# Survey boat for lake water quality

**Who and why**
- A university group samples lakes for its own experiments. It needs an autonomous catamaran surface vessel that follows waypoints, measures water and depth, and sends readings ashore.
- The group will build, repair and alter the boats itself: 10 a year.

**Performance**
- 2 h of survey at up to 1 m/s, on 120 W average.
- 100 N static thrust ahead for gusts; turns on the spot.
- 5 kg of extra payload on its structure.
- Floats in water 0.25 m deep.
- Draws samples from at least 100 mm below the surface.

**Size and handling**
- At most 1,450 x 1,100 x 1,100 mm, for a van.
- At most 30 kg, for two people.
- Withstands a 150 N push on its upperworks, and landing on gravel.
- Batteries changed without tools.

**Must fit**
- The group's 14.8 V lithium polymer chargers.
- pH, conductivity and temperature electrode: shaft 14 x 120 mm, cap 16 x 40 mm. It must stay wet throughout a mission and come out easily for calibration.
- Turbidity sensor, 22 x 110 mm, looking down into open water.
- Echo sounder, 47 mm across.
- Satellite antenna with open sky; stereo camera with a 1/4-20 thread.

**Environment and safety**
- Fresh water, sun, rain, weed. Electronics to IP66.
- Propulsion can be stopped from shore and by hand on board.
- Stays afloat with one hull flooded.

**Cost**
- Parts and outside work under EUR 6,000 a boat, without computers and instruments.
- Tooling under EUR 10,000 in all.

**Maker**
- A small marine-instrument workshop with machining, sheet work, welding, laminating, printing and an electronics bench. Its suppliers offer castings, extrusions, plastic and rubber mouldings, composites, coatings and circuit boards.

The designer's answer:

## What the lake asks

Four cases size the boat:

- **Afloat:** 25 kg of boat plus 5 kg of payload.
- **Driving:** 100 N ahead, and a turning moment at zero speed.
- **Carrying:** 30 kg hung from the middle of one beam.
- **Grabbing:** 150 N on the gantry's top bar.

Energy is 120 W x 2 h = 240 Wh. Two packs of 14.8 V and 10 Ah hold 296 Wh, so a survey uses 81 %.

## Choices that set the layout

| Question | Chosen | Rival, and why it loses |
|---|---|---|
| Steering | Two thrusters 670 mm apart | One thruster and a rudder: cannot turn on the spot |
| Motor | Flooded, in the nozzle | Dry motor inboard: a rotating shaft seal in each hull |
| Electrode | In a pumped cup above deck | Hung in the lake: with its tip 100 mm down, the 160 mm unit has its plug only 60 mm above the water |
| Hulls | Rotomoulded, one mould | Laminate: a cheap mould, but hand lay-up for 20 hulls a year |
| Electronics box | Formed 3 mm ASA, about 2 kg | Folded 2 mm aluminium: about 3.2 kg for the same 0.6 m² |

## Two identical hulls

Each hull is symmetrical, so one mould serves both sides. It is 1,280 mm long, 290 mm wide and 220 mm deep, with 90 mm bilges. At 70 mm draught the midship section is 14,800 mm². Over an effective 1,040 mm, two hulls displace 31 litres, enough for the loaded boat. The thrusters reach 106 mm below the keels, giving about 0.18 m in all.

A whole hull encloses about 55 litres, enough for the boat's weight. But a flooded one has only 6.5 litres of foam and about 5 of wall for the 15 kg on its side, so it goes under. A leak probe warns of water.

HDPE tolerates gravel but shrinks unevenly. Beams, hatches and thruster brackets therefore screw to inserts in blind moulded pockets, so none of these screws pierces the wall. A 0.5 % scatter moves the two beams by 2.4 mm over their 470 mm spacing. The rails between them are slotted for this, and the beams have 7.5 mm holes for M6 bolts.

## Thrust without a shaft seal

Each side must give 50 N. The annulus between the 78 mm throat and 40 mm hub is 3,520 mm². The jet needs √(50/3.52) = 3.8 m/s, or ½ x 50 x 3.77 = 94 W ideally. At 3,500 rpm and 0.35 N m the shaft gives 128 W. That demands 73 % efficiency, which is optimistic until tested.

The motor drives the propeller 1:1. Its 0.35 N m rating equals the demand; 0.5 N m is available briefly. The shaft runs in two water-lubricated PPS bushes. Ahead thrust lands on about 70 mm² of bush flange, at 0.7 MPa. Opposed thrusts of 40 N give 40 x 0.67 = 27 N m for turning.

A skeg ahead of each nozzle takes groundings and covers the motor lead. Ashore the boat rests on skegs and bows, which tips the nozzles clear.

## A frame the group can rearrange

Two 20 x 40 mm slotted profiles, 800 mm long, join the hulls. The carrying case gives 294 N x 585 mm / 4 = 43 N m. On a modulus of about 1,240 mm³ that is 35 MPa, about a fifth of yield. Instruments can move along the slots.

Posts 480 mm high lift the satellite antenna and camera above the box. A 150 N push at the top bar gives 69 N m at the beam. The two box rails hold it there, each with two screws 20 mm apart. The farther screw sees 34 N m / 33 mm, about 1.0 kN, against 3 kN of preload at 3 N m. The slots' 1.6 mm lips must also bear that preload. Afloat, a sideways push gives 150 N x 0.64 m = 96 N m against at most 245 N x 0.335 m = 82 N m of righting moment, so it can capsize the boat.

## Keeping the electrode wet

A strut between the hulls carries sounder, turbidity sensor and intake. Its rigid parts end above the keels. The strainer hangs lower on 75 mm of soft hose, which folds at a snag. Its upper slots are 269 mm below deck, about 110 mm under water at rest.

A peristaltic pump feeds a cup round the electrode from below. The rim stands 41 mm above the tip, so the tip stays immersed when flow stops. One plug and one clamp screw free the electrode upwards.

## Hatches, switch and power

Each hull has two 184 mm openings. A 65 x 160 mm pack passes the aft one and is held by hook-and-loop straps. The lid's sponge seal needs about 110 N. Hinge and latch share it, leaving about 60 N at the cam. The ramp is nearly flat at full squeeze, so friction decides. At 0.3, with the cam rubbing at 31 mm and the handle's head at about 20 mm, the handle needs 60 x 0.3 x 51 = 0.92 N m, easy by hand. The open lid rests on stops at 110°.

Each pack feeds its own thruster through a 30 A fuse, one pole of the bought isolator and a relay. Either pack can feed the electronics. The relays drop if the autopilot's heartbeat stops for 0.45 s, on the shore operator's command, or within 1 s of a lost radio link. After a lost link the autopilot keeps the throttles at zero until the operator restarts the route, so a returning signal can't start the propellers beside whoever fetches the boat.

One keyed cable joins each hull to the box. The gantry's leads run down the starboard post and through a split gland. White hoses link the intake, the pump and the tee that feeds the cup.

## Making ten a year

| Family | Material | Process | What it asks of the shape |
|---|---|---|---|
| Hulls | HDPE | Rotomoulding, routing | Even 4.5 mm wall, rounded corners |
| Beams, posts, rails | Aluminium 6063-T6 | Sawing, drilling, anodising | Straight lengths |
| Hatches, nozzles, propellers, brackets | PA12 | Nylon powder printing | Ways out for powder; reamed fits |
| Box and lid | ASA | Vacuum forming | 3° draft |
| Shafts and collars; rotor bells | Stainless 316; magnetic 430 | Turning | Round forms |
| Probe tubes and cup | PVC | Sawing, turning, cementing | Pipe sizes and sockets |
| Gussets, plates | Aluminium 5052-H32 | Laser cutting | Flat outlines |
| Gaskets | Closed-cell foam | Laser cutting | Stops that set the squeeze |

The tooling limit decides for printing: injection moulds for this many different nylon pieces would exceed it. Moulds are needed only for hull, box and lid.

## Assembly and service

1. Build thrusters and hatches on the bench; load the profiles with slot nuts.
2. Fit inserts, glands and thrusters to the hulls, then bolt on the gantry and front beam.
3. Put foam and battery trays through the deck openings before the hatch rings narrow them.
4. Add strut, rails and box, then the upper gantry and probe.
5. Run cables, fit the electrode, leak-test and trim.

A propeller comes off with two screws. Once the pump is out of the way, the box's boards and receivers lift out on one plate.

## Check against the brief

| Target | Verdict |
|---|---|
| Van size | Met: 1,280 x 960 x 938 mm |
| 30 kg | About 25 kg estimated; to be weighed |
| 5 kg payload | Buoyancy suffices; trim to be tested |
| 2 h at 120 W | Met by calculation with new packs, 81 % used |
| 1 m/s; 100 N; turning on the spot | To be tested; a shortfall needs a stronger motor |
| 0.25 m water | Met by calculation: about 0.18 m level, 70 mm spare for trim |
| 100 mm sampling depth | About 110 mm at rest; to be tested under way, and the hose lengthened if it trails |
| 150 N push | Open: slot lips to be worked out, whole gantry to be tested; hulls to go wider apart unless the buyer excludes a push afloat |
| Gravel landing | To be tested |
| Batteries without tools | Met: hand latch, straps and plug |
| Chargers and instruments | Met: 14.8 V packs and matching mounts; open sky above 10° |
| Electrode wet and removable | Met: 41 mm immersion, one screw |
| IP66 | To be tested |
| Two ways to stop | Met: isolator on board; shore command, and a lost radio link stops the boat too |
| One hull flooded | Open: 55 litres carry 30 kg, but the boat heels; work out how far and add foam, then test |
| Cost | Not costed; the shared mould, printing and sawn profile serve it; parts and all three moulds to be quoted |
| Sun, weed | Not shown: UV-stable HDPE and PA12 to be specified, weed to be tried |

Some weak spots stay open. Full thrust draws 22 A a side and empties a pack in about 27 minutes. The propeller's 1 mm tip gap can catch weed, and needs a guard if it jams. Nylon lids will creep and lose some seal squeeze; how much must be worked out, and the lids thickened if they'd leak.
What I can't accept is a boat that runs on when its radio link is lost: the propellers could reach a swimmer with nobody ashore able to stop them. A receiver whose stop output merely holds its last state would allow that, so the boat has a type whose output also drops the relays when the link is lost. The price is that routes must stay within radio range, and a stopped boat drifts until it is restarted or fetched. The buyer has yet to say whether that suits the lakes.

design.py (build123d, millimetres) builds the pieces and their assembly, and ends with product, the parts list, where each made piece names the folder of its shop programs. Its other words: bodies: what moves as one, the first standing still; joins: how the copies of a body hold; joints: a tree, each at 0 in the pose drawn; after: joints that move first; holds_by: the pair that keeps a setting, or hand, or load; stops: copies that meet at the end of a range; cables: drawn only; order: each copy with the way it comes from, and how far; show: about six seconds of the product at work; yearly: how many are made in a year; spec: the ratings, loads, sizes and flows of such a product; drives: what moves each axis; tools: tool points with their payload; balances: it walks, flies, swims or balances. Part 1 of 4:

FILE: design.py
"""Autonomous catamaran for lake water quality. x to starboard, y forward from the transoms, z up."""
import math
from functools import cache

from build123d import *


# Hull (origin: middle of the transom's top edge)
HULL_X = 335
HULL_HALF, FLARE = 146, 7
PARALLEL, BOW_R = 700, 1320  # straight sides, then one arc to the stem
STEM_R, CORNER_R, DECK_R = 18, 14, 10
CREASE, CREASE_STEP, RAKE = 52, (1, 4), 3  # at its crease the transom steps in, and rakes forward below
HULL_DEPTH, BILGE_R, DEADRISE = 220, 90, 8
HULL_WALL = 4.5
HATCH_Y, HATCH_CUT = (148, 588), 192
DECK_GLAND_Y = 297
KEEL_GLAND_Y, HULL_VENT_Y = 250, 848
GASKET_T, GASKET_SET = 3, 2  # sponge rubber, free and as its stops let it be squeezed
INSERT = {4: (7, 10, 1.75), 6: (10, 12, 2.5)}  # self-tapping, by inner thread: across, long and outer pitch
POCKET, POCKET_DOME, BOSS_WALL, BOSS_ROOT = {4: (5.8, 13), 6: (8.4, 14.5)}, 2.5, 4.6, 2  # moulded blind for them: across and deep
FOAM_Y, FOAM_AFT, FOAM_BOW = (408.5, 759), (156, 109), (148, 95)  # each wedged in between the bosses of a hatch and of a beam
PACK, TRAY, TRAY_FLOOR, RUNNER = (65, 160, 42), (100, 170, 30), 24, (14, 88, 17)
TRAY_R, PACK_X, FUSE_X, FUSE_HOLES, FUSE_PILOT = 12, 14, -33.5, 58, (2.3, 11)
STRAP_Y, STRAP_W, STRAP_T = 56, 20, 1.5
LEAK_AT, LEAK_D = (-31, -76), 8
SPREADER, SPREADER_WALL = (88, 30, 60), 3  # angle: length, foot and upright
ESC_AT, JUNCTION_AT, UNIT_HOLES = (17, 32), (-28, 32), 44  # on the upright

# Hatch (origin: middle of the ring's underside)
RING_R, RING_H, OPENING_R, COAMING_R = 127.5, 9, 92, 95.5
COAMING_H, SPIGOT_H, RIB_Z = 4, 17, -8
TROUGH_Z, TROUGH_UNDER = 2, -1.5  # the floor round the coaming, and its underside
SCUPPER, SCUPPER_ANGLE, SCUPPER_MOUTH_R = (8, 3), 12, 120  # wide and high, to each side of every second screw
LID_R, LID_CROWN, LID_UNDER, LID_WALL = 107, 14, 5.3, 3
BELLY_Z, BELLY_R, BELLY_WALL = -16, (70, 80), 2  # the lid's lower skin: its depth, and where it rises to the skirt
RIB_T, POWDER_D, POWDER_R = 2.5, 12, (24, 58)
SEAL_BORE, SEAL_CORD, SEAL_SET = 181, 6, 3.6  # sponge cord, squeezed 40 %: about 110 N shuts the lid
HATCH_PCD_R, HATCH_SCREWS, HATCH_SCREW_Z = 117, 8, 4
HATCH_HOLE_D, HATCH_SINK_D = 6, 11.6  # each screw floats 1 all round, for the 0.6 by which shrinkage moves its pocket
GASKET_R, STOP_D = (107, 125), 10
HINGE_X, HINGE_Y, HINGE_Z, KNUCKLE_R = 55, 102, 13.5, 6.5
LUG_W, KNUCKLE_W, PIN_D, PIN_L = 32, 14, 4, 30
PIN_SEAT, PIN_PLAY = 3.95, 0.15  # reamed tight in the cheeks and free in the knuckles
LID_OPEN, LATCH_TURN = 110, 180  # the open lid leans past centre on its stops, afloat too
HEEL_L, HEEL_T = 10.5, 4  # the heel hangs plumb under the pin when the lid is open: its reach, and its thickness at the tip
HANDLE_Y, HANDLE_D, HANDLE_TOP = -55, 58, 10.5
HANDLE_Z, GRIP_W, GRIP_H = -4.5, 10, 13
STEM_D, STEM_SQUARE, SQUARE_L, STEM_PLAY = 16, 10, 8, 0.2
STEM_SEAL, STEM_SEAL_Z, STEM_GROOVE = (12, 2.5), -10, (12.4, 3.4)
TAB_W, TAB_TOP, TAB_R = 10, -9, 82  # the ring's tab, under which the cam runs
CAM_Z, CAM_HUB_R, CAM_REACH, CAM_T, PEG_R, PEG_D = -SPIGOT_H, 18, 34, 12, 14, 6
CAM_FLAT, CAM_SWEEP, CAM_LEAD = (-70, -100), 135, 8  # when locked: its flat, then the ramp's angle and fall

# Thruster (origin: front face of the base, z aft, y up)
THRUSTER_Y = 170
HUB_R, NOZZLE_R, THROAT_R, PAD_H = 20, 48.5, 39, 49.5
NOZZLE_Z, NOSE_L, SPINNER_TIP = (8.5, 52.5), 38, 66
PAD_Z, PAD_GRID = 35.5, 19
FOOT_W, FOOT_Z, FOOT_R, FOOT_SCREW_Z, FOOT_SCREW_R = 7.6, 22, 43.5, 15.5, 47.8
BASE_L, TUBE_Z, LEAD_R, NOSE_SCREW_X, NOSE_SEAT = 13.5, (1, 30), 13, 14.5, -4  # rim and arms' roots end well short of the propeller's hub
NOSE_BORE_D, NOSE_LEAD_D, NOSE_NOTCH_Z = 6.4, 7, -16  # ways of the screws' heads and of the lead, and where they open to the side
STATOR_D, STATOR_BORE, STATOR_Z = 28, 10, 16
BELL_D, BELL_BORE, BELL_Z, BELL_HUB = 36, 33, (15, 36.5), 31.1
MAGNET_Z, FLUSH_D, FLUSH_ANGLES = (17, 30), 4, (60, 120, 240, 300)
SHAFT_D, SHAFT_END_D, SHAFT_FRONT, GROOVE_D = 4.92, 4.08, -6, 4.4  # 0.08 of play in the bushes; the end over its knurl
BUSH_D = 7
COLLAR_D, COLLAR_L, COLLAR_Z = 12, 5, -2.8  # 0.4 of end play
PROP_R, PROP_PITCH, PROP_BLADES, BLADE_Z, PROP_END, PROP_SCREW_R = 38, 82, 3, 30.5, 39.5, 10
BRACKET_T, BRACKET_ENDS, KEEL_BOLTS = 8, (-102, 142), [(0, -86), (-22, 108), (22, 108)]  # from the thruster's origin
SKEG_Y, SKEG_ROOT, SKEG_NECK, SKEG_TIP, SKEG_NECK_Z = 46, (84, 26), (66, 15), (26, 10), -26  # trailing edge, and sections
KEEL_SLOT = 3  # the aft bolt's hole is so much longer, for the hull's shrinkage
KEEL_GLAND, LEAD_WAY, LEAD_BEND = (20, 7, 28), 8, 20  # the gland's flange, head and stem
GLAND_FLATS, GLAND_SEAL, GLAND_SEAT, GLAND_NUT = (10, 12, 18), (6, 9, 7), 5, (15, 12, 9)  # inboard: flats on the stem (across, from, to), sleeve, its seat's depth, nut (flats, high, deep)
DECK = NOZZLE_R + PAD_H + BRACKET_T + HULL_DEPTH
KEEL = DECK - HULL_DEPTH
FLOOR = KEEL + HULL_WALL
AXIS_Z = NOZZLE_R

# Frame, of slot 6 profile on a 20 grid
GRID, SLOT_W, LIP, CORE_D = 20, 6.2, 1.6, 4.2
BEAM_Y, BEAM_L, BEAM_BOLTS = (345, 815), 800, 85
BEAM_CHAMFER = 0.3  # on all edges of the beams' open ends
BEAM_HOLE_D, BEARER_SLOT = 7.5, (8.5, 5.5)  # room for the hulls' shrinkage of 0.5 % either way: 2.4 between the beams, 0.4 between two bolts
BEAM_TOP = DECK + GRID
POST_X, POST_L = 260, 480
POST_SCREW_BORE = (9, 6.1)  # counterbore under the beam
SPAN = 2 * POST_X - GRID
RAIL_TOP, BAR_TOP, POST_TOP = BEAM_TOP + 120, BEAM_TOP + 458, BEAM_TOP + POST_L
GANTRY_Y = BEAM_Y[0]
AFT_FACE, AFT_SLOT, FORE_SLOT = GANTRY_Y - GRID, GANTRY_Y - GRID / 2, GANTRY_Y + GRID / 2
GUSSET_GRID, GUSSET_T = 40, 3
CORNER_LEG, CORNER_HOLE, CORNER_T = 28, 18, 3
BEARER_X, BEARER_L = 115, BEAM_Y[1] - BEAM_Y[0] + 2 * GRID
STRUT_X = 70
STRUT_L = 190
LUG_T = 5  # printed lugs on the profiles
BRACE, BRACE_HOLES = (62, 74), (20, 48)
SOUNDER_X, SOUNDER_Z, SOUNDER_HOLES, ARM_HOLES = -48, DECK - 178, 30, (16, 36)
ARM_SLEEVE_H, ARM_RIB_T, ARM_PLAY = 24, 3, 0.2
INTAKE, INTAKE_HOSE, UNION_HEAD, BARB_L = (10, 29), (10, 6, 75), 4, 15  # a soft stem that folds aside at a snag, and draws from 110 under the surface
STRAINER, HOSE_CLIP = (18, 32), (6, 0.6)
TURBIDITY_AT, TURBIDITY, TURBIDITY_GUARD = (10, 62), (22, 110), (30, 40, 2)  # the sensor, and its guard: across, under the arm and lip
TURBIDITY_BOSS, TURBIDITY_SCREW_Z = 19, 14

# Box (origin: middle of the floor's underside)
BOX_Y, BOX_Z = 587, BEAM_TOP + GRID
BOX_HALF, BOX_H, BOX_R, BOX_DRAFT = (156, 229), 129, 14, 3
BOX_WALL, FLANGE = 3, 18
RIM_NUT, RIM_HOLE = (8, 5.9, 11), 6  # rivet nut: head, body and length under the head
BOX_LID_WALL, BOX_LID_RISE, BOX_LID_SKIRT, BOX_LID_OVER = 3, 26, 17, 23
RIM_SCREWS = [(s * (BOX_HALF[0] + 12), y) for s in (-1, 1) for y in (-170, 0, 170)] + [(x, s * (BOX_HALF[1] + 12)) for s in (-1, 1) for x in (-75, 75)]
BOX_FEET = [(s * BEARER_X, y) for s in (-1, 1) for y in (-140, 195)]
SWITCH_AT, SWITCH_HOLES, SWITCH_CUT = (-100, 46), (64, 48), 51
SWITCH_STUDS, STUD_L = (26, 22), 44  # a pair for each pack
PUMP_AT, PUMP_HOLES, PUMP_CUT = (-72, 42), 64, 29
HULL_SOCKETS, PLUG_L = [(53, 58), (113, 58)], 34
SOCKET_BACK, SOCKET_PIN_R = 16, 5.2
TURBIDITY_GLAND_AT = (45, 45)
LOOM_AT, SOUNDER_GLAND_AT, VENT_AT, SERVICE_AT = (-137, 78), (-42, 92), (10, 34), (105, 32)
LOOM_LEADS, LOOM_PITCH, LOOM_PHASE = (5, 4, 3, 4, 3, 3, 3), 7.5, 80  # the split seal has a hole of each lead's size
CLIP_AT = (90, 137)
PLATE, PLATE_Y = (270, 390, 3), 15
SPACER_L, SPACER_FLATS, SPACER_STUD, SPACER_TAP, SPACER_DRILL, SPACER_SEAL_T = 11, 13, 9, 6.5, 8, 1
PLATE_TOP = BOX_WALL + SPACER_SEAL_T + SPACER_L + PLATE[2]
STANDOFF_L = 8
BOARD, BOARD_R, BOARD_AT = (160, 110, 1.6), 3, (-20, -70)
BOARD_HOLES = [(x, y) for x in (-75, 0, 75) for y in (-50, 50)]
TERMINALS = {"J1": (-32, -35), "J2": (32, -35), "J3": (-62, 45), "J4": (-24, 44), "J5": (54, 44), "J6": (4, 38), "J7": (20, 44), "J8": (-7, 38), "J9": (0, -41)}  # on the board
POWER_PITCH = 10  # of J1 and J2, from the middle outward: pack plus, minus, motor plus
PILOT_AT, PILOT_HOLES = (-75, 50), (58, 49)  # Raspberry Pi hole pattern
COMPUTER_AT, COMPUTER_HOLES = (62, 140), (86, 58)
JACK, JACK_MOUTH, JACK_Z = (15, 17, 15), (12.5, 5, 9), (5.4, 12.8)  # double jacks; each has 60 of room before it
MODEM_AT, MODEM_HOLES = (-70, 145), 92
GNSS_AT, GNSS_HOLES = (90, 16), 66
RADIO_AT, RADIO_HOLES = (100, -30), 50
INTERFACE_AT, INTERFACE_HOLES = (98, -112), 54

# Probe (origin: on its axis, at the deck's height)
PROBE_Y = 303
TUBE_D, TUBE_WALL, TUBE_TOP = 32, 2.4, 382
FOOT_TUBE_D, FOOT_TUBE_WALL, FOOT_TUBE_END = 25, 1.9, -5
FOOT_LEAD, FOOT_LEAD_ANGLE, FOOT_LEAD_R = 3, 15, (0.3, 2)  # lead-in for the O-ring to ISO 3601-2: length, angle, and rounds at tip and shoulder
TEE_D, TEE_Z, TEE_L, TEE_SOCKET = 37, 70, 36, 10
FITTING_W, DRAIN_Y, DRAIN_Z, FOOT_TOP, GRUB_Z = 50, -38, -56, 22, 10
HEAD_Z, HEAD_SCREW_Z = (360, 433), 424
HANGER = (14, 7, 76)
HANGER_Z = HEAD_SCREW_Z - 9
HANGER_SINK, CROSS_SCREW_X = (10, 2), -16
SONDE_CAP, SONDE_SHAFT, SONDE_SEAT = (16, 40), (14, 120), 397  # a combination electrode, which stands on its cap
HEAD_RECESS_Y, HEAD_VENT = 14, (3, 388)
CUP_D, CUP_BORE, CUP_H, CUP_FLOOR_T, CUP_FEED, CUP_Z = 22, 19, 50, 3, 5, 257
CUP_DISC, CUP_NECK, CUP_SOCKET, CUP_DRAIN_R = (26.6, 3), (14, 11), 10, 9.5
RISER, RISER_SEAT = (8, 1), 5
OVERFLOW_R, OVERFLOW_D, OVERFLOW_ANGLES, ELBOW_END = 8.5, 4, (-90, 0, 90), 11.5
PIPE_PLAY, FOOT_SEAL, FOOT_SEAL_Z, DRAIN_D = 0.25, (24.5, 2.5), 1, 8

# On the gantry
CAP_H, GROUND_PLANE = 8, (90, 5)
ANTENNA_HOLES, ANTENNA_EAR = 60, 3
CAMERA, CAMERA_PIVOT, CAMERA_FOOT, CAMERA_SEAT = (46, 28, 36), 19, 28, 14
TRIPOD_D, TRIPOD_PITCH, TRIPOD_SCREW_L = 6.35, 1.27, 9.5  # 1/4-20 UNC, ISO 1222
WHIP_X, WHIP_Z, DISC_T = 232, DECK + 399, 3
COMPASS_X = 326
TIE_Z, TIE_X, LOW_TIE_Z = [DECK + z for z in (414, 362, 310, 212)], (-65, 137), DECK + 77

UP, DOWN, FORE, AFT, RIGHT, LEFT = (0, 0, 1), (0, 0, -1), (0, 1, 0), (0, -1, 0), (1, 0, 0), (-1, 0, 0)
SIDES = (-1, 1)
ON = (Align.CENTER, Align.CENTER, Align.MIN)
UNDER = (Align.CENTER, Align.CENTER, Align.MAX)
CUT, FLIP = Mode.SUBTRACT, Rot(180, 0, 0)


def sin(a):
    return math.sin(math.radians(a))


def cos(a):
    return math.cos(math.radians(a))


def tan(a):
    return math.tan(math.radians(a))


def seat(at, out, along):
    """A place with its z along out and its x along along."""
    return Plane(origin=at, x_dir=along, z_dir=out).location


def corners(size, at=(0, 0)):
    return [(at[0] + i * size[0] / 2, at[1] + j * size[1] / 2) for i in SIDES for j in SIDES]


def pair(pitch, at=(0, 0)):
    return [(at[0] + i * pitch / 2, at[1]) for i in SIDES]


@cache
def turned(*points):
    """A solid of revolution about z through (radius, z) points."""
    with BuildPart() as part:
        with BuildSketch(Plane.XZ):
            Polygon(*points, align=None)
        revolve(axis=Axis.Z)
    return part.part


def countersunk(d, head, depth, above=6):
    """What a countersunk screw needs, with the head's top at z = 0."""
    return turned((0, above), (head / 2, above), (head / 2, 0), (d / 2, (d - head) / 2), (d / 2, -depth), (0, -depth))


def drilled(d, depth, core=None, core_depth=None):
    """A blind hole from z = 0 down with its drill point; a tapped one goes on at its core size."""
    r, end = (core or d) / 2, core_depth or depth
    step = ((d / 2, -depth), (r, -depth)) if core else ()
    return turned((0, 0), (d / 2, 0), *step, (r, -end), (0, -end - r / tan(59)))


# ---------------------------------------------------------------- hull

OVERRUN = 20  # twice as far as the hull is drawn past the transom before it is cut there


def hull_section(wall):
    """The starboard half of the midship section, wall inside the skin."""
    r, centre_z = BILGE_R - wall, BILGE_R * cos(DEADRISE) - HULL_DEPTH
    centre_x = HULL_HALF + centre_z * tan(FLARE) - BILGE_R / cos(FLARE)
    sheer = (HULL_HALF - wall / cos(FLARE) - wall * tan(FLARE), -wall)
    turn = (centre_x + r * cos(FLARE), centre_z - r * sin(FLARE))
    keel = (centre_x + math.sqrt(r ** 2 - (wall - HULL_DEPTH - centre_z) ** 2), wall - HULL_DEPTH)
    with BuildSketch(Plane.XZ.offset(-PARALLEL)) as section:
        with BuildLine():
            Polyline(keel, (-10, keel[1]), (-10, -wall), sheer, turn)
            RadiusArc(turn, keel, r)
        make_face()
    return section.sketch


@cache
def hull_body(wall):
    section = hull_section(wall)
    with BuildPart() as body:
        revolve(section, axis=Axis((HULL_HALF - BOW_R, PARALLEL, 0), UP), revolution_arc=30)
        extrude(section, amount=PARALLEL + OVERRUN / 2)
        split(bisect_by=Plane.YZ, keep=Keep.TOP)
        mirror(about=Plane.YZ)
        low, (step, high) = HULL_DEPTH + OVERRUN, CREASE_STEP
        with BuildSketch(Plane.YZ):  # transom
            Polygon((-OVERRUN, OVERRUN), (wall, OVERRUN), (wall, high - CREASE), (wall + step, -CREASE), (wall + step + (low - CREASE) * tan(RAKE), -low), (-OVERRUN, -low), align=None)
        extrude(amount=2 * HULL_HALF, both=True, mode=CUT)
        size = lambda e: e.bounding_box().size
        fillet([e for e in body.edges() if e.center().Y > PARALLEL and size(e).X < 0.1 and size(e).Z > 1], STEM_R - wall)
        fillet([e for e in body.edges() if e.bounding_box().max.Y < OVERRUN and (size(e).Z > 0.1 or e.center().Z < 10 - HULL_DEPTH)], CORNER_R - wall)
        fillet(body.faces().sort_by(Axis.Z)[-1].edges(), DECK_R - wall)
    return body.part


HATCH_HOLES = [(HATCH_PCD_R * cos(a), HATCH_PCD_R * sin(a)) for a in range(0, 360, 360 // HATCH_SCREWS)]
DECK_HOLES = [(0, DECK_GLAND_Y, 16.2), (0, HULL_VENT_Y, 12.2)]
KEEL_HOLES = [(0, KEEL_GLAND_Y, 12.2)]
HULL_INSERTS = {  # by thread, each with its z out of the skin
    4: [Pos(x, y + at) for at in HATCH_Y for x, y in HATCH_HOLES],
    6: [Pos(x, y) for at in BEAM_Y for x, y in pair(BEAM_BOLTS, (0, at))] + [Pos(x, THRUSTER_Y + y, -HULL_DEPTH) * FLIP for x, y in KEEL_BOLTS],
}


@cache
def insert_room(d):
    across, depth = POCKET[d]
    with BuildPart() as room:
        Cylinder(across / 2, depth, align=UNDER)
        fillet(room.edges().sort_by(Axis.Z)[0], POCKET_DOME)  # domed, so that the wall over it doesn't thin
    return room.part


@cache
def insert_boss(d):
    """What the wall forms over a pocket's pin."""
    r, low, crown, root = POCKET[d][0] / 2 + BOSS_WALL, -POCKET[d][1] - BOSS_WALL, POCKET_DOME + HULL_WALL, BOSS_ROOT
    with BuildPart() as boss:
        with BuildSketch(Plane.XZ):
            with BuildLine():
                Polyline((r - crown, low), (0, low), (0, -1), (r + root, -1), (r + root, -HULL_WALL))
                RadiusArc((r + root, -HULL_WALL), (r, -HULL_WALL - root), -root)
                Line((r, -HULL_WALL - root), (r, low + crown))
                RadiusArc((r, low + crown), (r - crown, low), crown)
            make_face()
        revolve(axis=Axis.Z)
    return boss.part


@cache
def hull_moulding():
    """The closed moulding: no bolt passes its wall, which runs unbroken over the inserts' blind pockets."""
    with BuildPart() as moulding:
        add(hull_body(0))
        add(hull_body(HULL_WALL), mode=CUT)
        for d, places in HULL_INSERTS.items():
            with Locations(*places):
                add(insert_boss(d))
                add(insert_room(d), mode=CUT)
    return moulding.part


def make_hull():
    with BuildPart() as hull:
        add(hull_moulding())
        for height, holes in ((0, DECK_HOLES + [(0, y, HATCH_CUT) for y in HATCH_Y]), (-HULL_DEPTH, KEEL_HOLES)):
            with BuildSketch(Plane.XY.offset(height)):
                for x, y, d in holes:
                    with Locations((x, y)):
                        Circle(d / 2)
            extrude(amount=2 * HULL_WALL, both=True, mode=CUT)
    return hull.part


def foam_outline(width):
    high = HULL_DEPTH - 2 * HULL_WALL + 1  # wedged between the bilges and the deck
    side = [(width / 2 - 26, 0), (width / 2, 8), (width / 2, high)]
    return side + [(-x, z) for x, z in side[::-1]]


def foam_block(width, length):
    with BuildPart() as block:
        with BuildSketch(Plane.XZ):
            Polygon(*foam_outline(width), align=None)
        extrude(amount=length / 2, both=True)
    return block.part


def make_buoyancy_block():
    return foam_block(*FOAM_AFT)


def make_bow_block():
    return foam_block(*FOAM_BOW)


def make_battery_tray():  # two runners hold it clear of the bilge, which drains between them
    with BuildPart() as tray:
        with BuildSketch(Plane.XY.offset(RUNNER[2])):
            RectangleRounded(*TRAY[:2], TRAY_R)
        extrude(amount=TRAY[2] - RUNNER[2])
        with Locations(*pair(TRAY[0] - RUNNER[0])):
            Box(*RUNNER, align=ON)
        with BuildSketch(Plane.XY.offset(TRAY_FLOOR)):
            with Locations((PACK_X, 0)):
                RectangleRounded(PACK[0] + 1, PACK[1] + 2, 5.5)
        extrude(amount=TRAY[2], mode=CUT)
        with Locations(*[(FUSE_X, s * FUSE_HOLES / 2, TRAY[2]) for s in SIDES]):
            add(drilled(*FUSE_PILOT), mode=CUT)
        with Locations(LEAK_AT):  # tapped M8
            Cylinder(LEAK_D / 2, TRAY[2], align=ON, mode=CUT)
    return tray.part


UPRIGHT_SEATS = [seat((x, 0, z), AFT, UP) for x, z in (ESC_AT, JUNCTION_AT)]
SPREADER_TAPS = [p * Pos(x, y) for p in UPRIGHT_SEATS for x, y in pair(UNIT_HOLES)]
SPREADER_HOLES = pair(FUSE_HOLES, (0, FUSE_X + TRAY[0] / 2))


def make_heat_spreader():  # holds controller and junction above the bilge; origin on its heel
    length, foot, high = SPREADER
    with BuildPart() as spreader:
        with BuildSketch(Plane.YZ):
            Polygon((0, 0), (foot, 0), (foot, SPREADER_WALL), (SPREADER_WALL, SPREADER_WALL), (SPREADER_WALL, high), (0, high), align=None)
        extrude(amount=length / 2, both=True)
        with Locations(*SPREADER_TAPS):  # tapped M3
            Cylinder(1.5, SPREADER_WALL, align=UNDER, mode=CUT)
        with Locations(*SPREADER_HOLES):
            Cylinder(1.7, SPREADER_WALL, align=ON, mode=CUT)
    return spreader.part


def plate(size, radius, holes):
    """A flat piece with round corners and (x, y, d) holes."""
    with BuildPart() as part:
        with BuildSketch():
            RectangleRounded(size[0], size[1], radius)
            for x, y, d in holes:
                with Locations((x, y)):
                    Circle(d / 2, mode=CUT)
        extrude(amount=size[2])
    return part.part


# ---------------------------------------------------------------- hatch

HINGE_FLOOR = HINGE_Z - KNUCKLE_R - 0.5
CHEEK_W = (LUG_W - KNUCKLE_W) / 2 - 0.3
CHEEK_X = [s * HINGE_X + k * (LUG_W - CHEEK_W) / 2 for s in SIDES for k in SIDES]
PIN_MOUTHS = [seat((s * (HINGE_X + LUG_W / 2), HINGE_Y, HINGE_Z), (s, 0, 0), FORE) for s in SIDES]


def make_hatch_ring():
    with BuildPart() as ring:
        with BuildSketch(Plane.XZ):
            with BuildLine():
                Polyline((LID_R + 1, RING_H), (LID_R + 1, TROUGH_Z), (COAMING_R, TROUGH_Z), (COAMING_R, COAMING_H), (OPENING_R, COAMING_H), (OPENING_R, 0.6 - SPIGOT_H), (OPENING_R + 0.6, -SPIGOT_H),
                         (COAMING_R - 0.6, -SPIGOT_H), (COAMING_R, 0.6 - SPIGOT_H), (COAMING_R, TROUGH_UNDER), (GASKET_R[0] - 0.5, TROUGH_UNDER), (GASKET_R[0] - 0.5, 0), (RING_R, 0), (RING_R, 3))
                RadiusArc((RING_R, 3), (LID_R + 1, RING_H), -40)
            make_face()
        revolve(axis=Axis.Z)
        with Locations(*[(s * HINGE_X, HINGE_Y, HINGE_FLOOR) for s in SIDES]):  # room for the knuckles
            Box(KNUCKLE_W + 0.6, 40, 10, align=ON, mode=CUT)
        with Locations(*[(s * HINGE_X, HINGE_Y - HEEL_T / 2, TROUGH_Z) for s in SIDES]):  # steps on which the open lid's heels bear flat; they drain over the rim
            Box(KNUCKLE_W + 0.6, RING_R - HINGE_Y, RING_H, align=(Align.CENTER, Align.MIN, Align.MIN), mode=CUT)
        with BuildSketch(*[Plane.YZ.offset(x) for x in CHEEK_X]):
            with Locations((HINGE_Y, HINGE_Z)):
                Circle(KNUCKLE_R)
                Rectangle(2 * KNUCKLE_R, HINGE_Z - 1, align=(Align.CENTER, Align.MAX))
                Circle(PIN_SEAT / 2, mode=CUT)
        extrude(amount=CHEEK_W / 2, both=True)
        with Locations(*PIN_MOUTHS):  # lead-in for the pins
            add(countersunk(PIN_SEAT - 0.2, PIN_SEAT + 1, 1, 0.5), mode=CUT)
        with BuildSketch(Plane.XZ.offset(TAB_R)):  # tab for the cam, round below
            with Locations((0, TAB_W / 2 - SPIGOT_H)):
                Circle(TAB_W / 2)
                Rectangle(TAB_W, TAB_TOP + SPIGOT_H - TAB_W / 2, align=(Align.CENTER, Align.MIN))
            with Locations((0, TAB_TOP)):
                Rectangle(TAB_W, TAB_W, align=(Align.CENTER, Align.MIN), mode=CUT)
        extrude(amount=OPENING_R + 2 - TAB_R)
        with Locations(*HATCH_HOLES):  # stops that land on the deck's inserts and set the gasket's squeeze
            Cylinder(STOP_D / 2, GASKET_SET, align=UNDER)
        with Locations(*[(x, y, HATCH_SCREW_Z) for x, y in HATCH_HOLES]):
            Cylinder(HATCH_SINK_D / 2, RING_H, align=ON, mode=CUT)
            Cylinder(HATCH_HOLE_D / 2, RING_H, align=UNDER, mode=CUT)
        with Locations(*[Rot(0, 0, a + s * SCUPPER_ANGLE) for a in (0, 90, 180, 270) for s in SIDES]):  # scuppers at the trough's floor: it empties onto the deck at any trim
            for start, high in ((LID_R, SCUPPER[1]), (SCUPPER_MOUTH_R, RING_H)):
                with Locations((start, 0, TROUGH_Z)):
                    Box(RING_R - LID_R + 1, SCUPPER[0], high, align=(Align.MIN, Align.CENTER, Align.MIN), mode=CUT)
    return ring.part


def make_hatch_lid():  # crown, skirt and a lower skin close a box 30 deep, so that the sides stay down on the seal between hinges and latch
    seal_r, groove, groove_top, inner_r = (SEAL_BORE + SEAL_CORD) / 2, 3.6, COAMING_H + SEAL_SET, OPENING_R - 4.6
    crown_r = (LID_R ** 2 + (LID_CROWN - RING_H) ** 2) / (2 * (LID_CROWN - RING_H))
    eave = (inner_r, LID_CROWN - LID_WALL - inner_r ** 2 / (2 * crown_r))
    heel = [(y * cos(LID_OPEN) - z * sin(LID_OPEN), y * sin(LID_OPEN) + z * cos(LID_OPEN)) for y, z in ((-HEEL_T / 2, 1 - KNUCKLE_R), *pair(HEEL_T, (0, -HEEL_L)))]
    belly = lambda rise: [(BELLY_R[1] - rise / 2, RIB_Z + rise), (BELLY_R[0] - rise / 2, BELLY_Z + rise)]
    with BuildPart() as rib:
        with BuildSketch(Plane.YZ):
            side = [*belly(1)[::-1], (inner_r + 1, RIB_Z + 1), (inner_r + 1, eave[1] + 1), (30, LID_CROWN - LID_WALL + 1)]
            Polygon(*side, *[(-y, z) for y, z in side[::-1]], align=None)
        extrude(amount=RIB_T / 2, both=True)
    with BuildPart() as roots:  # as wide as the lugs: they carry the hinges' pull across the seal's groove
        with BuildSketch(*[Plane.YZ.offset(s * HINGE_X) for s in SIDES]):
            with Locations((HINGE_Y, HINGE_Z)):
                Polygon((-46, -4.9), (-8, -4.9), (-8, 4.5), (-25, 3.5), (-46, -3.4), align=None)
        extrude(amount=LUG_W / 2, both=True)
        Cylinder(LID_R - 1, 2 * HINGE_Z, align=ON, mode=Mode.INTERSECT)
    well, bore, boss_z = HANDLE_D / 2 + 1, STEM_D / 2 + STEM_PLAY, CAM_Z + 0.5
    with BuildPart() as cup:  # wall of the handle's well: it runs up into the crown all round
        with Locations((0, HANDLE_Y)):
            add(turned((0, boss_z), (CAM_HUB_R + 2, boss_z), (CAM_HUB_R + 2, RIB_Z + 0.5), (well + 3, RIB_Z + 0.5), (well + 3, LID_CROWN), (0, LID_CROWN)))
        with BuildSketch(Plane.XZ):
            with BuildLine():
                Polyline((0, LID_CROWN - 1), (0, boss_z), (LID_R, boss_z), (LID_R, RING_H - 1))
                RadiusArc((0, LID_CROWN - 1), (LID_R, RING_H - 1), crown_r)
            make_face()
        revolve(axis=Axis.Z, mode=Mode.INTERSECT)
    with BuildPart() as lid:
        with BuildSketch(Plane.XZ):
            with BuildLine():
                Polyline((LID_R, RING_H), (LID_R, LID_UNDER + 1.2), (LID_R - 8, LID_UNDER), (seal_r + groove, LID_UNDER), (seal_r + groove, groove_top), (seal_r - groove, groove_top),
                         (seal_r - groove, RIB_Z + 0.8), (seal_r - groove - 0.8, RIB_Z), *belly(0), (0, BELLY_Z), (0, BELLY_Z + BELLY_WALL), *belly(BELLY_WALL)[::-1], (inner_r, RIB_Z + BELLY_WALL), eave)
                RadiusArc(eave, (0, LID_CROWN - LID_WALL), -crown_r)
                Line((0, LID_CROWN - LID_WALL), (0, LID_CROWN))
                RadiusArc((0, LID_CROWN), (LID_R, RING_H), crown_r)
            make_face()
        revolve(axis=Axis.Z)
        with PolarLocations(0, 3, angular_range=180):  # ribs between the two skins
            add(rib.part)
        with Locations((0, 0, BELLY_Z)):  # ways out for the powder, two to each cell
            for r in POWDER_R:
                with PolarLocations(r, 6):
                    Cylinder(POWDER_D / 2, 2 * BELLY_WALL + 2, mode=CUT)
        add(cup.part)
        add(roots.part)
        with Locations((0, HANDLE_Y)):  # well, bearing and stop groove of the handle
            add(turned((0, -20), (bore, -20), (bore, HANDLE_Z - 1.5), (bore + 0.8, HANDLE_Z), (well, HANDLE_Z), (well, 20), (0, 20)), mode=CUT)
        with BuildSketch(Plane.XY.offset(CAM_Z)):
            SlotArc(Edge.make_circle(PEG_R, Plane(origin=(0, HANDLE_Y, 0)), 0, LATCH_TURN), PEG_D + 0.5)
        extrude(amount=4, mode=CUT)
        with Locations(*[(x, HINGE_Y + 2.5, 0) for x in CHEEK_X]):
            Box(CHEEK_W + 0.6, 20, 20, align=ON, mode=CUT)
        with BuildSketch(*[Plane.YZ.offset(s * HINGE_X) for s in SIDES]):  # knuckles, each with a heel
            with Locations((HINGE_Y, HINGE_Z)):
                Circle(KNUCKLE_R)
                Polygon((-25, -4.3), (-17, -4.3), (-14, 0.1 - KNUCKLE_R), (0, 0.1 - KNUCKLE_R), *heel, (0, KNUCKLE_R - 0.5),
                        (-8, 4.5), (-25, 3.5), align=None)
                Circle((PIN_D + PIN_PLAY) / 2, mode=CUT)
        extrude(amount=KNUCKLE_W / 2, both=True)
    return lid.part


def make_hatch_handle():
    r, top, neck, half = STEM_D / 2, HANDLE_TOP, STEM_GROOVE[0] / 2, STEM_GROOVE[1] / 2
    with BuildPart() as handle:
        add(turned((0, CAM_Z), (r - 0.6, CAM_Z), (r, CAM_Z + 1), (r, STEM_SEAL_Z - half), (neck, STEM_SEAL_Z - half), (neck, STEM_SEAL_Z + half), (r, STEM_SEAL_Z + half), (r, HANDLE_Z),
                   (HANDLE_D / 2, HANDLE_Z), (HANDLE_D / 2, top - 0.6), (HANDLE_D / 2 - 0.6, top), (0, top)))
        with BuildSketch(Plane.XY.offset(top)) as scoops:  # finger scoops before and behind the grip, which lies athwart when locked
            Circle(HANDLE_D / 2 - 2.5)
            Rectangle(HANDLE_D, GRIP_W, mode=CUT)
            fillet(scoops.vertices(), 3)
        extrude(amount=-GRIP_H, mode=CUT)
        with BuildSketch(Plane.XY.offset(CAM_Z)):  # square that drives the cam
            RectangleRounded(STEM_SQUARE, STEM_SQUARE, 1.5)
        extrude(amount=-SQUARE_L)
        chamfer(handle.faces().sort_by(Axis.Z)[0].edges(), 0.5)
        with Locations((0, 0, CAM_Z - SQUARE_L)):
            Cylinder(1.4, 12, align=ON, mode=CUT)
    return handle.part


def cam_fall(part):
    """How far the ramp lies below the flat, a part of the way along it: steep while the seal is slack, shallow where it presses."""
    return CAM_LEAD * part * (part + 0.3) / 1.3


def make_hatch_cam():  # its lead takes the lid from where it rests on the seal, 6 above locked
    (first, last), low = CAM_FLAT, CAM_Z - CAM_T
    with BuildPart() as ramp:
        for k in range(-1, 12):
            with BuildSketch(Plane(Rot(0, 0, last - CAM_SWEEP * k / 10) * Plane.XZ.location)):
                with Locations((CAM_HUB_R - 4, CAM_Z - cam_fall(k / 10))):
                    Rectangle(CAM_REACH - CAM_HUB_R + 6, CAM_T, align=Align.MIN)
        loft()
    with BuildPart() as cam:
        with BuildSketch(Plane(Rot(0, 0, last - CAM_SWEEP) * Plane.XZ.location)):
            Polygon((CAM_HUB_R - 2, low), (CAM_REACH, low), (CAM_REACH, CAM_Z), (CAM_HUB_R - 2, CAM_Z), align=None)
        revolve(axis=Axis.Z, revolution_arc=CAM_SWEEP + first - last)
        add(ramp.part, mode=CUT)
        with Locations((0, 0, CAM_Z)):
            Cylinder(CAM_HUB_R, CAM_T, align=UNDER)
            with Locations((PEG_R, 0)):
                Cylinder(PEG_D / 2, 3.4, align=ON)
            Cylinder(1.9, CAM_T, align=UNDER, mode=CUT)
        with BuildSketch(Plane.XY.offset(CAM_Z)):
            RectangleRounded(STEM_SQUARE + 0.4, STEM_SQUARE + 0.4, 1.5)
        extrude(amount=-SQUARE_L - 0.3, mode=CUT)
    return cam.part


def make_hatch_gasket():
    with BuildPart() as gasket:
        with BuildSketch():
            Circle(GASKET_R[1])
            Circle(GASKET_R[0], mode=CUT)
            with Locations(*HATCH_HOLES):
                Circle(STOP_D / 2, mode=CUT)
        extrude(amount=GASKET_T)
    return gasket.part


# ---------------------------------------------------------------- thruster

RADIAL = [Rot(0, 0, a) * Rot(0, 90, 0) for a in (0, 90, 180, 270)]
FOOT_SCREWS = [Pos(0, 0, FOOT_SCREW_Z) * way * Pos(0, 0, FOOT_SCREW_R) for way in RADIAL]
PAD_HOLES = [seat((x, PAD_H, z), FORE, RIGHT) for x, z in corners((PAD_GRID, PAD_GRID), (0, PAD_Z))]
FLUSH_HOLES = [(PROP_SCREW_R * cos(a), PROP_SCREW_R * sin(a)) for a in FLUSH_ANGLES]


def make_nozzle():  # open astern, where the propeller comes off
    front, back = NOZZLE_Z
    with BuildPart() as nozzle:
        with BuildSketch(Plane.XZ):  # foil of the duct
            with BuildLine():
                Line((THROAT_R, FOOT_Z), (THROAT_R, 41))
                TangentArc((THROAT_R, 41), (43.5, back - 0.5), tangent=(0, 1))
                RadiusArc((43.5, back - 0.5), (46, back - 2), 1.6)
                Polyline((46, back - 2), (46.5, 28), (NOZZLE_R, 21), (NOZZLE_R, front + 2.5))
                RadiusArc((NOZZLE_R, front + 2.5), (44.3, front + 0.7), 2.5)
                TangentArc((THROAT_R, FOOT_Z), (44.3, front + 0.7), tangent=(0, -1))
            make_face()
        revolve(axis=Axis.Z)
        with BuildSketch(Plane(origin=(0, PAD_H, 0), x_dir=RIGHT, z_dir=AFT)) as pad:  # mounting pad
            Polygon((-14.5, PAD_Z + 14.5), (-14.5, PAD_Z - 14.5), (-5, front + 1.5), (5, front + 1.5), (14.5, PAD_Z - 14.5), (14.5, PAD_Z + 14.5), align=None)
            fillet(pad.vertices(), 4)
        extrude(amount=6)
        with Locations(*[Pos(0, 0, FOOT_Z / 2) * way * Pos(0, 0, FOOT_R + 0.1) for way in RADIAL]):  # recesses for the arms
            Box(FOOT_Z, FOOT_W + 0.4, 8, align=UNDER, mode=CUT)
        with Locations(*FOOT_SCREWS):
            add(countersunk(3.2, 6.2, 6), mode=CUT)
        with Locations(*PAD_HOLES):
            Cylinder(2, 7, align=UNDER, mode=CUT)
    return nozzle.part


def make_stator_base():
    seat_r = STATOR_BORE / 2 - 0.1
    with BuildPart() as base:
        for way in RADIAL:  # swept foil arms, each with a foot
            with BuildSketch(Plane(way * Pos(-BASE_L / 2, 0, HUB_R - 1.5))):
                Ellipse((BASE_L - 0.5) / 2, 2.8)
            with BuildSketch(Plane(way * Pos(-FOOT_SCREW_Z, 0, THROAT_R + 1))):
                Ellipse(4.8, 3.2)
            loft()
            with Locations(Pos(0, 0, FOOT_Z - 5.75) * way * Pos(0, 0, FOOT_R)):
                Box(11.5, FOOT_W, FOOT_R - THROAT_R, align=UNDER)
        add(turned((HUB_R, 0), (HUB_R, BASE_L), (HUB_R - 2.5, BASE_L), (HUB_R - 2.5, 8.5), (6.5, 8.5), (6.5, STATOR_Z), (seat_r, STATOR_Z), (seat_r, TUBE_Z[1] - 0.4), (seat_r - 0.4, TUBE_Z[1]),
                   (BUSH_D / 2, TUBE_Z[1]), (BUSH_D / 2, TUBE_Z[0]), (7, TUBE_Z[0]), (7, -5), (8.1, -5), (8.5, -4.6), (8.5, 5.5), (HUB_R - 2.5, 5.5), (HUB_R - 2.5, 0)))
        with Locations(*pair(2 * NOSE_SCREW_X)):
            Cylinder(3.5, 13, align=ON)
            Cylinder(1.15, 11, align=ON, mode=CUT)
        with Locations((0, LEAD_R)):
            Cylinder(3.5, BASE_L, align=ON, mode=CUT)
        with Locations((0, -8, 0)):  # slot for the collar's key
            Box(4, 6, 6, align=UNDER, mode=CUT)
        with Locations(*FOOT_SCREWS):
            Cylinder(1.2, 13.5, align=UNDER, mode=CUT)
    return base.part


def make_nose_cone():
    with BuildPart() as nose:
        with BuildSketch(Plane.XZ):
            with BuildLine():
                Polyline((0, -NOSE_L), (0, -8), (8.7, -8), (8.7, -0.5), (9.2, 0), (HUB_R, 0), (HUB_R, -12))
                RadiusArc((HUB_R, -12), (0, -NOSE_L), 28)
            make_face()
        revolve(axis=Axis.Z)
        with Locations((0, LEAD_R)):
            Cylinder(NOSE_LEAD_D / 2, NOSE_L, align=UNDER, mode=CUT)
        with Locations(*[Pos(x, y, NOSE_SEAT) * Rot(180, 0, 0) for x, y in pair(2 * NOSE_SCREW_X)]):
            Cylinder(NOSE_BORE_D / 2, NOSE_L, align=ON, mode=CUT)
            Cylinder(1.6, -NOSE_SEAT, align=UNDER, mode=CUT)
        for angle, r, d in ((0, NOSE_SCREW_X, NOSE_BORE_D), (90, LEAD_R, NOSE_LEAD_D), (180, NOSE_SCREW_X, NOSE_BORE_D)):  # notches, so that the wall outside each bore ends blunt
            with Locations(Rot(0, 0, angle) * Pos(r, 0, NOSE_NOTCH_Z)):
                Box(HUB_R, d, NOSE_L, align=(Align.MIN, Align.CENTER, Align.MAX), mode=CUT)
    return nose.part


@cache
def propeller(hand):
    with BuildPart() as blade:
        for r, chord, thick in ((HUB_R - 6, 22, 3), (22, 26, 2.4), (30, 31, 1.9), (PROP_R + 1, 30, 1.5)):
            with BuildSketch(Plane.YZ.offset(r)):
                with Locations((0, BLADE_Z)):
                    SlotOverall(chord, thick, rotation=hand * math.degrees(math.atan(PROP_PITCH / (2 * math.pi * r))))
        loft()
        Cylinder(PROP_R, 2 * PROP_END, align=ON, mode=Mode.INTERSECT)
    with BuildPart() as prop:
        with BuildSketch(Plane.XZ):  # hub and spinner
            with BuildLine():
                Polyline((0, SPINNER_TIP), (0, BELL_Z[0]), (HUB_R, BELL_Z[0]), (HUB_R, PROP_END))
                TangentArc((HUB_R, PROP_END), (0, SPINNER_TIP), tangent=(0, 1))
            make_face()
        revolve(axis=Axis.Z)
        with PolarLocations(0, PROP_BLADES):
            add(blade.part)
        bore = BELL_D / 2 + 0.15
        add(turned((0, BELL_Z[0]), (bore + 0.5, BELL_Z[0]), (bore, BELL_Z[0] + 0.5), (bore, BELL_Z[1]), (0, BELL_Z[1])), mode=CUT)
        with Locations(*[(x, y, PROP_END) for x, y in pair(2 * PROP_SCREW_R)]):
            add(countersunk(3.4, 6.8, 4, SPINNER_TIP), mode=CUT)
        with Locations(*FLUSH_HOLES):  # in line with the bell's, so that water flows through the motor
            Cylinder(FLUSH_D / 2, SPINNER_TIP, align=ON, mode=CUT)
    return prop.part


def make_right_propeller():
    return propeller(1)


def make_left_propeller():
    return propeller(-1)


def bell_profile():
    r, bore, (mouth, back) = BELL_D / 2, BELL_BORE / 2, BELL_Z
    return [(2, back), (r - 0.5, back), (r, back - 0.5), (r, mouth), (bore + 0.3, mouth), (bore, mouth + 0.3), (bore, MAGNET_Z[1]), (bore - 1.5, MAGNET_Z[1]), (bore - 1.5, BELL_HUB), (2, BELL_HUB)]


def make_rotor_bell():
    with BuildPart() as bell:
        add(turned(*bell_profile()))
        with Locations(*[(x, y, BELL_Z[1]) for x, y in pair(2 * PROP_SCREW_R)]):  # tapped M3
            Cylinder(1.5, 8, align=UNDER, mode=CUT)
        with Locations(*[(x, y, BELL_Z[1]) for x, y in FLUSH_HOLES]):
            Cylinder(FLUSH_D / 2, 8, align=UNDER, mode=CUT)
    return bell.part


def make_rotor_shaft():  # knurled where it is pressed into the bell
    r, end = SHAFT_D / 2, SHAFT_END_D / 2
    return turned((0, SHAFT_FRONT), (r - 0.4, SHAFT_FRONT), (r, SHAFT_FRONT + 0.4), (r, COLLAR_Z - 1.6), (GROOVE_D / 2, COLLAR_Z - 1.6), (GROOVE_D / 2, COLLAR_Z + 1.6), (r, COLLAR_Z + 1.6),
                  (r, BELL_HUB), (end, BELL_HUB), (end, BELL_Z[1] - 0.8), (end - 0.3, BELL_Z[1] - 0.3), (0, BELL_Z[1] - 0.3))


def make_shaft_collar():
    with BuildPart() as collar:
        Cylinder(COLLAR_D / 2, COLLAR_L)
        chamfer(collar.edges().filter_by(GeomType.CIRCLE), 0.3)
        Cylinder(2.5, COLLAR_L, mode=CUT)
        Cylinder(1.5, COLLAR_D, rotation=(90, 0, 0), align=ON, mode=CUT)  # tapped M3
    return collar.part

def make_thruster_bracket():  # its skeg takes groundings, bears the boat ashore, and hides gland and lead; origin on the keel
    (aft, fore), (wide, bolts_y), gland_y, lead_z = BRACKET_ENDS, KEEL_BOLTS[-1], KEEL_GLAND_Y - THRUSTER_Y, AXIS_Z + LEAD_R - KEEL
    with BuildPart() as bracket:
        with BuildSketch() as plan:
            side = [(14, aft), (wide + 14, bolts_y + 6), (10, fore)]
            Polygon(*side, *[(-x, y) for x, y in side[::-1]], align=None)
            fillet(plan.vertices(), 12)
        extrude(amount=-BRACKET_T)
        fillet(bracket.faces().sort_by(Axis.Z)[0].edges(), 3)
        for z, (length, w) in ((-BRACKET_T, SKEG_ROOT), (SKEG_NECK_Z, SKEG_NECK), (-KEEL, SKEG_TIP)):
            with BuildSketch(Plane.XY.offset(z)):
                with Locations((0, SKEG_Y + length / 2)):
                    SlotOverall(length, w, rotation=90)
        loft(ruled=True)
        with Locations((0, gland_y)):
            Cylinder(KEEL_GLAND[0] / 2 + 0.5, KEEL_GLAND[1] + 0.5, align=UNDER, mode=CUT)
        with BuildLine(Plane.YZ):  # way of the motor's lead
            FilletPolyline((gland_y, 0), (gland_y, lead_z), (SKEG_Y - 2, lead_z), radius=LEAD_BEND)
        with BuildSketch():
            with Locations((0, gland_y)):
                Circle(LEAD_WAY / 2)
        sweep(mode=CUT)
        with Locations(*[Pos(x, y, -BRACKET_T) * FLIP for x, y in KEEL_BOLTS[1:]]):
            add(countersunk(6.6, 13.5, BRACKET_T + 1, 1), mode=CUT)
        for z, d in ((-BRACKET_T - 1, 13.5), (-BRACKET_T, 13.5), ((13.5 - 6.6) / 2 - BRACKET_T, 6.6), (1, 6.6)):  # countersunk slot of the aft bolt
            with BuildSketch(Plane.XY.offset(z)):
                with Locations(KEEL_BOLTS[0]):
                    SlotCenterToCenter(KEEL_SLOT, d, rotation=90)
        loft(ruled=True, mode=CUT)
        with Locations(*[(x, y, -0.3) for x, y in corners((PAD_GRID, PAD_GRID), (0, -PAD_Z))]):
            add(countersunk(3.4, 6.8, 10), mode=CUT)
        with BuildSketch():  # pockets
            with Locations(*corners((20, 40), (0, 22))):
                RectangleRounded(14, 34, 4)
        extrude(amount=-4, mode=CUT)
    return bracket.part


# ---------------------------------------------------------------- frame

@cache
def profile_section(cells):
    """Slot 6 profile, 20 high and cells x 20 wide."""
    h = GRID / 2
    centres = [((k - (cells - 1) / 2) * GRID, 0) for k in range(cells)]
    side = [(SLOT_W / 2, h + 1), (SLOT_W / 2, h - LIP), (5.5, h - LIP), (5.5, 6.6), (2.8, 3.9)]
    slot = side + [(-x, y) for x, y in side[::-1]]
    with BuildSketch() as section:
        RectangleRounded(cells * GRID, GRID, 1.5)
        with Locations(*[Pos(c) * Rot(0, 0, a) for c in centres for a in (0, 180)], Pos(centres[0]) * Rot(0, 0, 90), Pos(centres[-1]) * Rot(0, 0, -90)):
            Polygon(*slot[::-1], align=None, mode=CUT)
        if cells == 2:
            void = [(3, -8.2), (3, -5.9), (6.1, -2.8), (6.1, 2.8), (3, 5.9), (3, 8.2)]
            Polygon(*void, *[(-x, -y) for x, y in void], align=None, mode=CUT)
        fillet([v for v in section.vertices() if abs(v.X) < cells * h - 1.55 or abs(v.Y) < h - 1.55], 0.4)
        with Locations(*centres):
            Circle(CORE_D / 2, mode=CUT)
    return section.sketch


def profile(cells, length, holes=(), d=0):
    """A length of profile along x, drilled through from above at holes."""
    with BuildPart() as bar:
        extrude(Plane.YZ * profile_section(cells), amount=length / 2, both=True)
        for x in holes:
            with Locations((x, 0)):
                Cylinder(d / 2, 2 * GRID, mode=CUT)
    return bar.part


BEAM_HOLES = [x for s in SIDES for x, _ in pair(BEAM_BOLTS, (s * HULL_X, 0))]
BEARER_HOLES = [y - sum(BEAM_Y) / 2 for y in (AFT_SLOT, FORE_SLOT, BEAM_Y[1] + GRID / 2)]  # a screw in each slot of the gantry beam holds the gantry upright
POST_TAP, POST_FEET = 14, corners((2 * POST_X, GRID))


def make_crossbeam():
    with BuildPart() as beam:
        add(profile(2, BEAM_L, BEAM_HOLES, BEAM_HOLE_D))
        chamfer(beam.faces().filter_by(Axis.X).edges(), BEAM_CHAMFER)
    return beam.part


def make_gantry_beam():  # a crossbeam with the screws of the posts' feet sunk in its underside
    with BuildPart() as beam:
        add(make_crossbeam())
        with Locations(*[(x, y, -GRID / 2) for x, y in POST_FEET]):
            Cylinder(2.75, GRID, align=ON, mode=CUT)
            Cylinder(POST_SCREW_BORE[0] / 2, POST_SCREW_BORE[1], align=ON, mode=CUT)
    return beam.part


def make_post():
    with BuildPart() as post:
        add(profile(2, POST_L))
        with Locations(*[seat((end * POST_L / 2, s * GRID / 2, 0), (end, 0, 0), FORE) for s in SIDES for end in SIDES]):  # cores tapped M5
            Cylinder(2.5, POST_TAP, align=UNDER, mode=CUT)
    return post.part


def make_top_bar():
    return profile(2, SPAN)


def make_lower_rail():
    return profile(1, SPAN)


def make_box_bearer():  # slotted at both ends, so that it takes the beams where the hulls put them
    with BuildPart() as bearer:
        add(profile(1, BEARER_L))
        with BuildSketch():
            with Locations(*[(x, 0) for x in BEARER_HOLES]):
                SlotOverall(*BEARER_SLOT)
        extrude(amount=GRID, both=True, mode=CUT)
    return bearer.part


def make_strut():
    return profile(1, STRUT_L)


GUSSET_HOLES = [(0, 0), (GUSSET_GRID, 0), (0, GUSSET_GRID)]


def make_gusset():
    h, far = GRID / 2, GUSSET_GRID + GRID / 2
    with BuildPart() as gusset:
        with BuildSketch() as outline:
            Polygon((-h, -h), (far, -h), (far, h - 3), (h - 3, far), (-h, far), align=None)
            fillet(outline.vertices(), 5)
            with Locations(*GUSSET_HOLES):
                Circle(2.75, mode=CUT)
        extrude(amount=GUSSET_T)
    return gusset.part


def angle_bracket(legs, thick, web, holes):
    """Legs along x and z with a web at each side, and M5 clearance holes in both."""
    a, b = legs
    with BuildPart() as bracket:
        with BuildSketch(Plane.XZ):
            Polygon((0, 0), (a, 0), (a, thick + 1), (thick + 1, b), (0, b), align=None)
        extrude(amount=GRID / 2, both=True)
        with Locations((thick, 0, thick)):
            Box(a, GRID - 2 * web, b, align=(Align.MIN, Align.CENTER, Align.MIN), mode=CUT)
        with Locations(*[p for h in holes for p in (Pos(h, 0, 0), seat((0, 0, h), RIGHT, UP))]):
            Cylinder(2.75, 2 * thick, mode=CUT)
    return bracket.part


def make_strut_brace():
    return angle_bracket(BRACE, LUG_T, 3, BRACE_HOLES)


TURBIDITY_CLAMP = seat((*TURBIDITY_AT, TURBIDITY_SCREW_Z), RIGHT, FORE)


def make_sounder_arm():  # a sleeve round the strut's foot, and a ribbed channel forward to the turbidity sensor's guard; origin on the strut's port face
    wide, reach, (guard, drop, lip), bore = GRID + 2 * LUG_T, TURBIDITY_AT[1], TURBIDITY_GUARD, TURBIDITY[0] / 2 + ARM_PLAY
    with BuildPart() as arm:
        with BuildSketch():
            Polygon((0, -wide / 2), (0, reach), (SOUNDER_X + 10, 20), (SOUNDER_X, 20), (SOUNDER_X, -20), align=None)
            with Locations((SOUNDER_X, 0)):
                Circle(25)
        extrude(amount=LUG_T)
        with BuildSketch():
            with Locations((GRID / 2, -wide / 2)):
                RectangleRounded(wide, reach + wide, 4, align=(Align.CENTER, Align.MIN))
            with Locations((GRID / 2, reach)):
                Rectangle(wide, wide, align=(Align.CENTER, Align.MIN), mode=CUT)
        extrude(amount=ARM_SLEEVE_H)
        with Locations(TURBIDITY_AT):
            add(turned((0, -drop), (guard / 2 - 2, -drop), (guard / 2 - 1, 1 - drop), (guard / 2 - 1, -8), (guard / 2, 0), (guard / 2, ARM_SLEEVE_H), (0, ARM_SLEEVE_H)))
        with Locations(TURBIDITY_CLAMP):
            Cylinder(6, TURBIDITY_BOSS, align=ON)
        with BuildSketch(Plane.XZ):
            Polygon((0, 0), (0, 46), (-LUG_T, 46), (-24, LUG_T), (-24, 0), align=None)
        extrude(amount=GRID / 2, both=True)
        with Locations((-LUG_T, 0, LUG_T)):
            Box(30, GRID - 6, 50, align=(Align.MAX, Align.CENTER, Align.MIN), mode=CUT)
        with BuildSketch(Plane.XY.offset(LUG_T)):  # channel for the intake's nut
            with Locations((GRID / 2, (wide / 2 + reach - guard / 2) / 2)):
                RectangleRounded(wide - 2 * ARM_RIB_T, reach - guard / 2 - wide / 2 - 1, 6)
        extrude(amount=ARM_SLEEVE_H, mode=CUT)
        Box(GRID + 2 * ARM_PLAY, GRID + 2 * ARM_PLAY, ARM_SLEEVE_H, align=(Align.MIN, Align.CENTER, Align.MIN), mode=CUT)  # for the strut, whose port face bears
        with BuildSketch(Plane.XY.offset(ARM_SLEEVE_H - 1)):  # its lead-in
            Rectangle(GRID + 2 * ARM_PLAY, GRID + 2 * ARM_PLAY, align=(Align.MIN, Align.CENTER))
        with BuildSketch(Plane.XY.offset(ARM_SLEEVE_H)):
            Rectangle(GRID + 2 * ARM_PLAY + 1, GRID + 2 * ARM_PLAY + 2, align=(Align.MIN, Align.CENTER))
        loft(mode=CUT)
        with Locations(TURBIDITY_AT):
            add(turned((0, -drop), (bore - 1.7, -drop), (bore - 1.7, lip - drop), (bore, lip - drop), (bore, ARM_SLEEVE_H - 0.8), (bore + 0.8, ARM_SLEEVE_H), (0, ARM_SLEEVE_H)), mode=CUT)
        with Locations(TURBIDITY_CLAMP):
            Cylinder(3, TURBIDITY_BOSS, align=ON, mode=CUT)
        with Locations(*[seat((0, 0, z), LEFT, UP) for z in ARM_HOLES]):
            Cylinder(2.75, 2 * LUG_T, mode=CUT)
        for (x, y), d in [((SOUNDER_X, 0), 13), (INTAKE, 10.5)] + [((SOUNDER_X, s * SOUNDER_HOLES / 2), 3.4) for s in SIDES]:
            with Locations((x, y)):
                Cylinder(d / 2, LUG_T, align=ON, mode=CUT)
    return arm.part


def make_post_cap():
    with BuildPart() as cap:
        with BuildSketch(Plane.XY.offset(-8)):
            RectangleRounded(GRID + 6, 2 * GRID + 6, 4)
        extrude(amount=CAP_H + 8)
        with BuildSketch():
            RectangleRounded(GRID + 0.5, 2 * GRID + 0.5, 1.5)
        extrude(amount=-8, mode=CUT)
        chamfer(cap.faces().sort_by(Axis.Z)[0].inner_wires()[0].edges(), 0.5)
        with Locations(*[(0, s * GRID / 2) for s in SIDES]):
            Cylinder(2.75, CAP_H, align=ON, mode=CUT)
    return cap.part


def make_ground_plane():
    size, thick = GROUND_PLANE
    with BuildPart() as plane:
        add(plate((size, size, thick), 6, [(x, y, 4) for x, y in pair(ANTENNA_HOLES)]))  # tapped M4
        with Locations(*[(0, s * GRID / 2, thick) for s in SIDES]):
            add(countersunk(5.5, 11.2, thick + 1), mode=CUT)
    return plane.part


def make_antenna_disc():
    return turned((2.75, 0), (15, 0), (15, DISC_T), (2.75, DISC_T))


def make_camera_foot():  # the tilt bolt draws the frame's fork shut on its lug
    with BuildPart() as foot:
        add(plate((CAMERA_FOOT + 14, GRID, LUG_T), 4, [(x, y, 5.5) for x, y in pair(CAMERA_FOOT)]))
        with BuildSketch(Plane.YZ):
            with Locations((0, CAMERA_PIVOT)):
                Circle(7.5)
                Rectangle(15, CAMERA_PIVOT - 1, align=(Align.CENTER, Align.MAX))
                Circle(2.65, mode=CUT)
        extrude(amount=3.85, both=True)
    return foot.part


def make_camera_frame():  # origin on its tilt bolt
    w, deep, high = CAMERA
    with BuildPart() as frame:
        with BuildSketch(Plane.XZ):
            with Locations((0, CAMERA_SEAT + high / 2)):
                RectangleRounded(w + 9, high + 9, 4)
        extrude(amount=deep / 2 + 2, both=True)
        with BuildSketch(Plane.XZ.offset(deep / 2)):
            with Locations((0, CAMERA_SEAT + high / 2)):
                RectangleRounded(w + 0.4, high + 0.4, 2)
        extrude(amount=-deep - 2, mode=CUT)
        with BuildSketch(Plane.XZ):  # window for the rear screen and the plug
            with Locations((0, CAMERA_SEAT + high / 2)):
                RectangleRounded(w - 12, high - 6, 2)
        extrude(amount=deep, mode=CUT)
        with BuildSketch(*[Plane.YZ.offset(s * 6.5) for s in SIDES]):
            Circle(7.5)
            Rectangle(15, CAMERA_SEAT - 3, align=(Align.CENTER, Align.MIN))
            Circle(2.65, mode=CUT)
        extrude(amount=2.5, both=True)
        with Locations((0, 0, CAMERA_SEAT + high)):
            Cylinder(TRIPOD_D / 2 + 0.25, 6, align=ON, mode=CUT)
    return frame.part


# ---------------------------------------------------------------- probe

BACK = AFT_FACE - PROBE_Y
DRAIN_SPIGOT = (30, 12)


def tube(d, wall, length):
    return turned((d / 2 - wall, 0), (d / 2, 0), (d / 2, length), (d / 2 - wall, length))


TUBE_END, FOOT_TUBE_TOP = TEE_Z + TEE_L / 2 - TEE_SOCKET, TEE_Z - TEE_L / 2 + TEE_SOCKET


def make_probe_tube():
    return tube(TUBE_D, TUBE_WALL, TUBE_TOP - TUBE_END)


FOOT_LEAD_CORNERS = [(FOOT_TUBE_D / 2 - FOOT_LEAD * tan(FOOT_LEAD_ANGLE), 0), (FOOT_TUBE_D / 2, FOOT_LEAD)]


def make_foot_tube():  # its tapered end eases through the foot's O-ring, which is wetted with silicone grease
    r, length = FOOT_TUBE_D / 2, FOOT_TUBE_TOP - FOOT_TUBE_END
    with BuildPart() as pipe:
        with BuildSketch(Plane.XZ) as wall:
            Polygon((r - FOOT_TUBE_WALL, 0), *FOOT_LEAD_CORNERS, (r, length), (r - FOOT_TUBE_WALL, length), align=None)
            for corner, radius in zip(FOOT_LEAD_CORNERS, FOOT_LEAD_R):
                fillet(wall.vertices().sort_by_distance(corner)[0], radius)
        revolve(axis=Axis.Z)
    return pipe.part


OVERFLOWS = [(OVERFLOW_R * cos(a), OVERFLOW_R * sin(a)) for a in OVERFLOW_ANGLES]
FEED_DEPTH, TEE_TAP = 11, 9
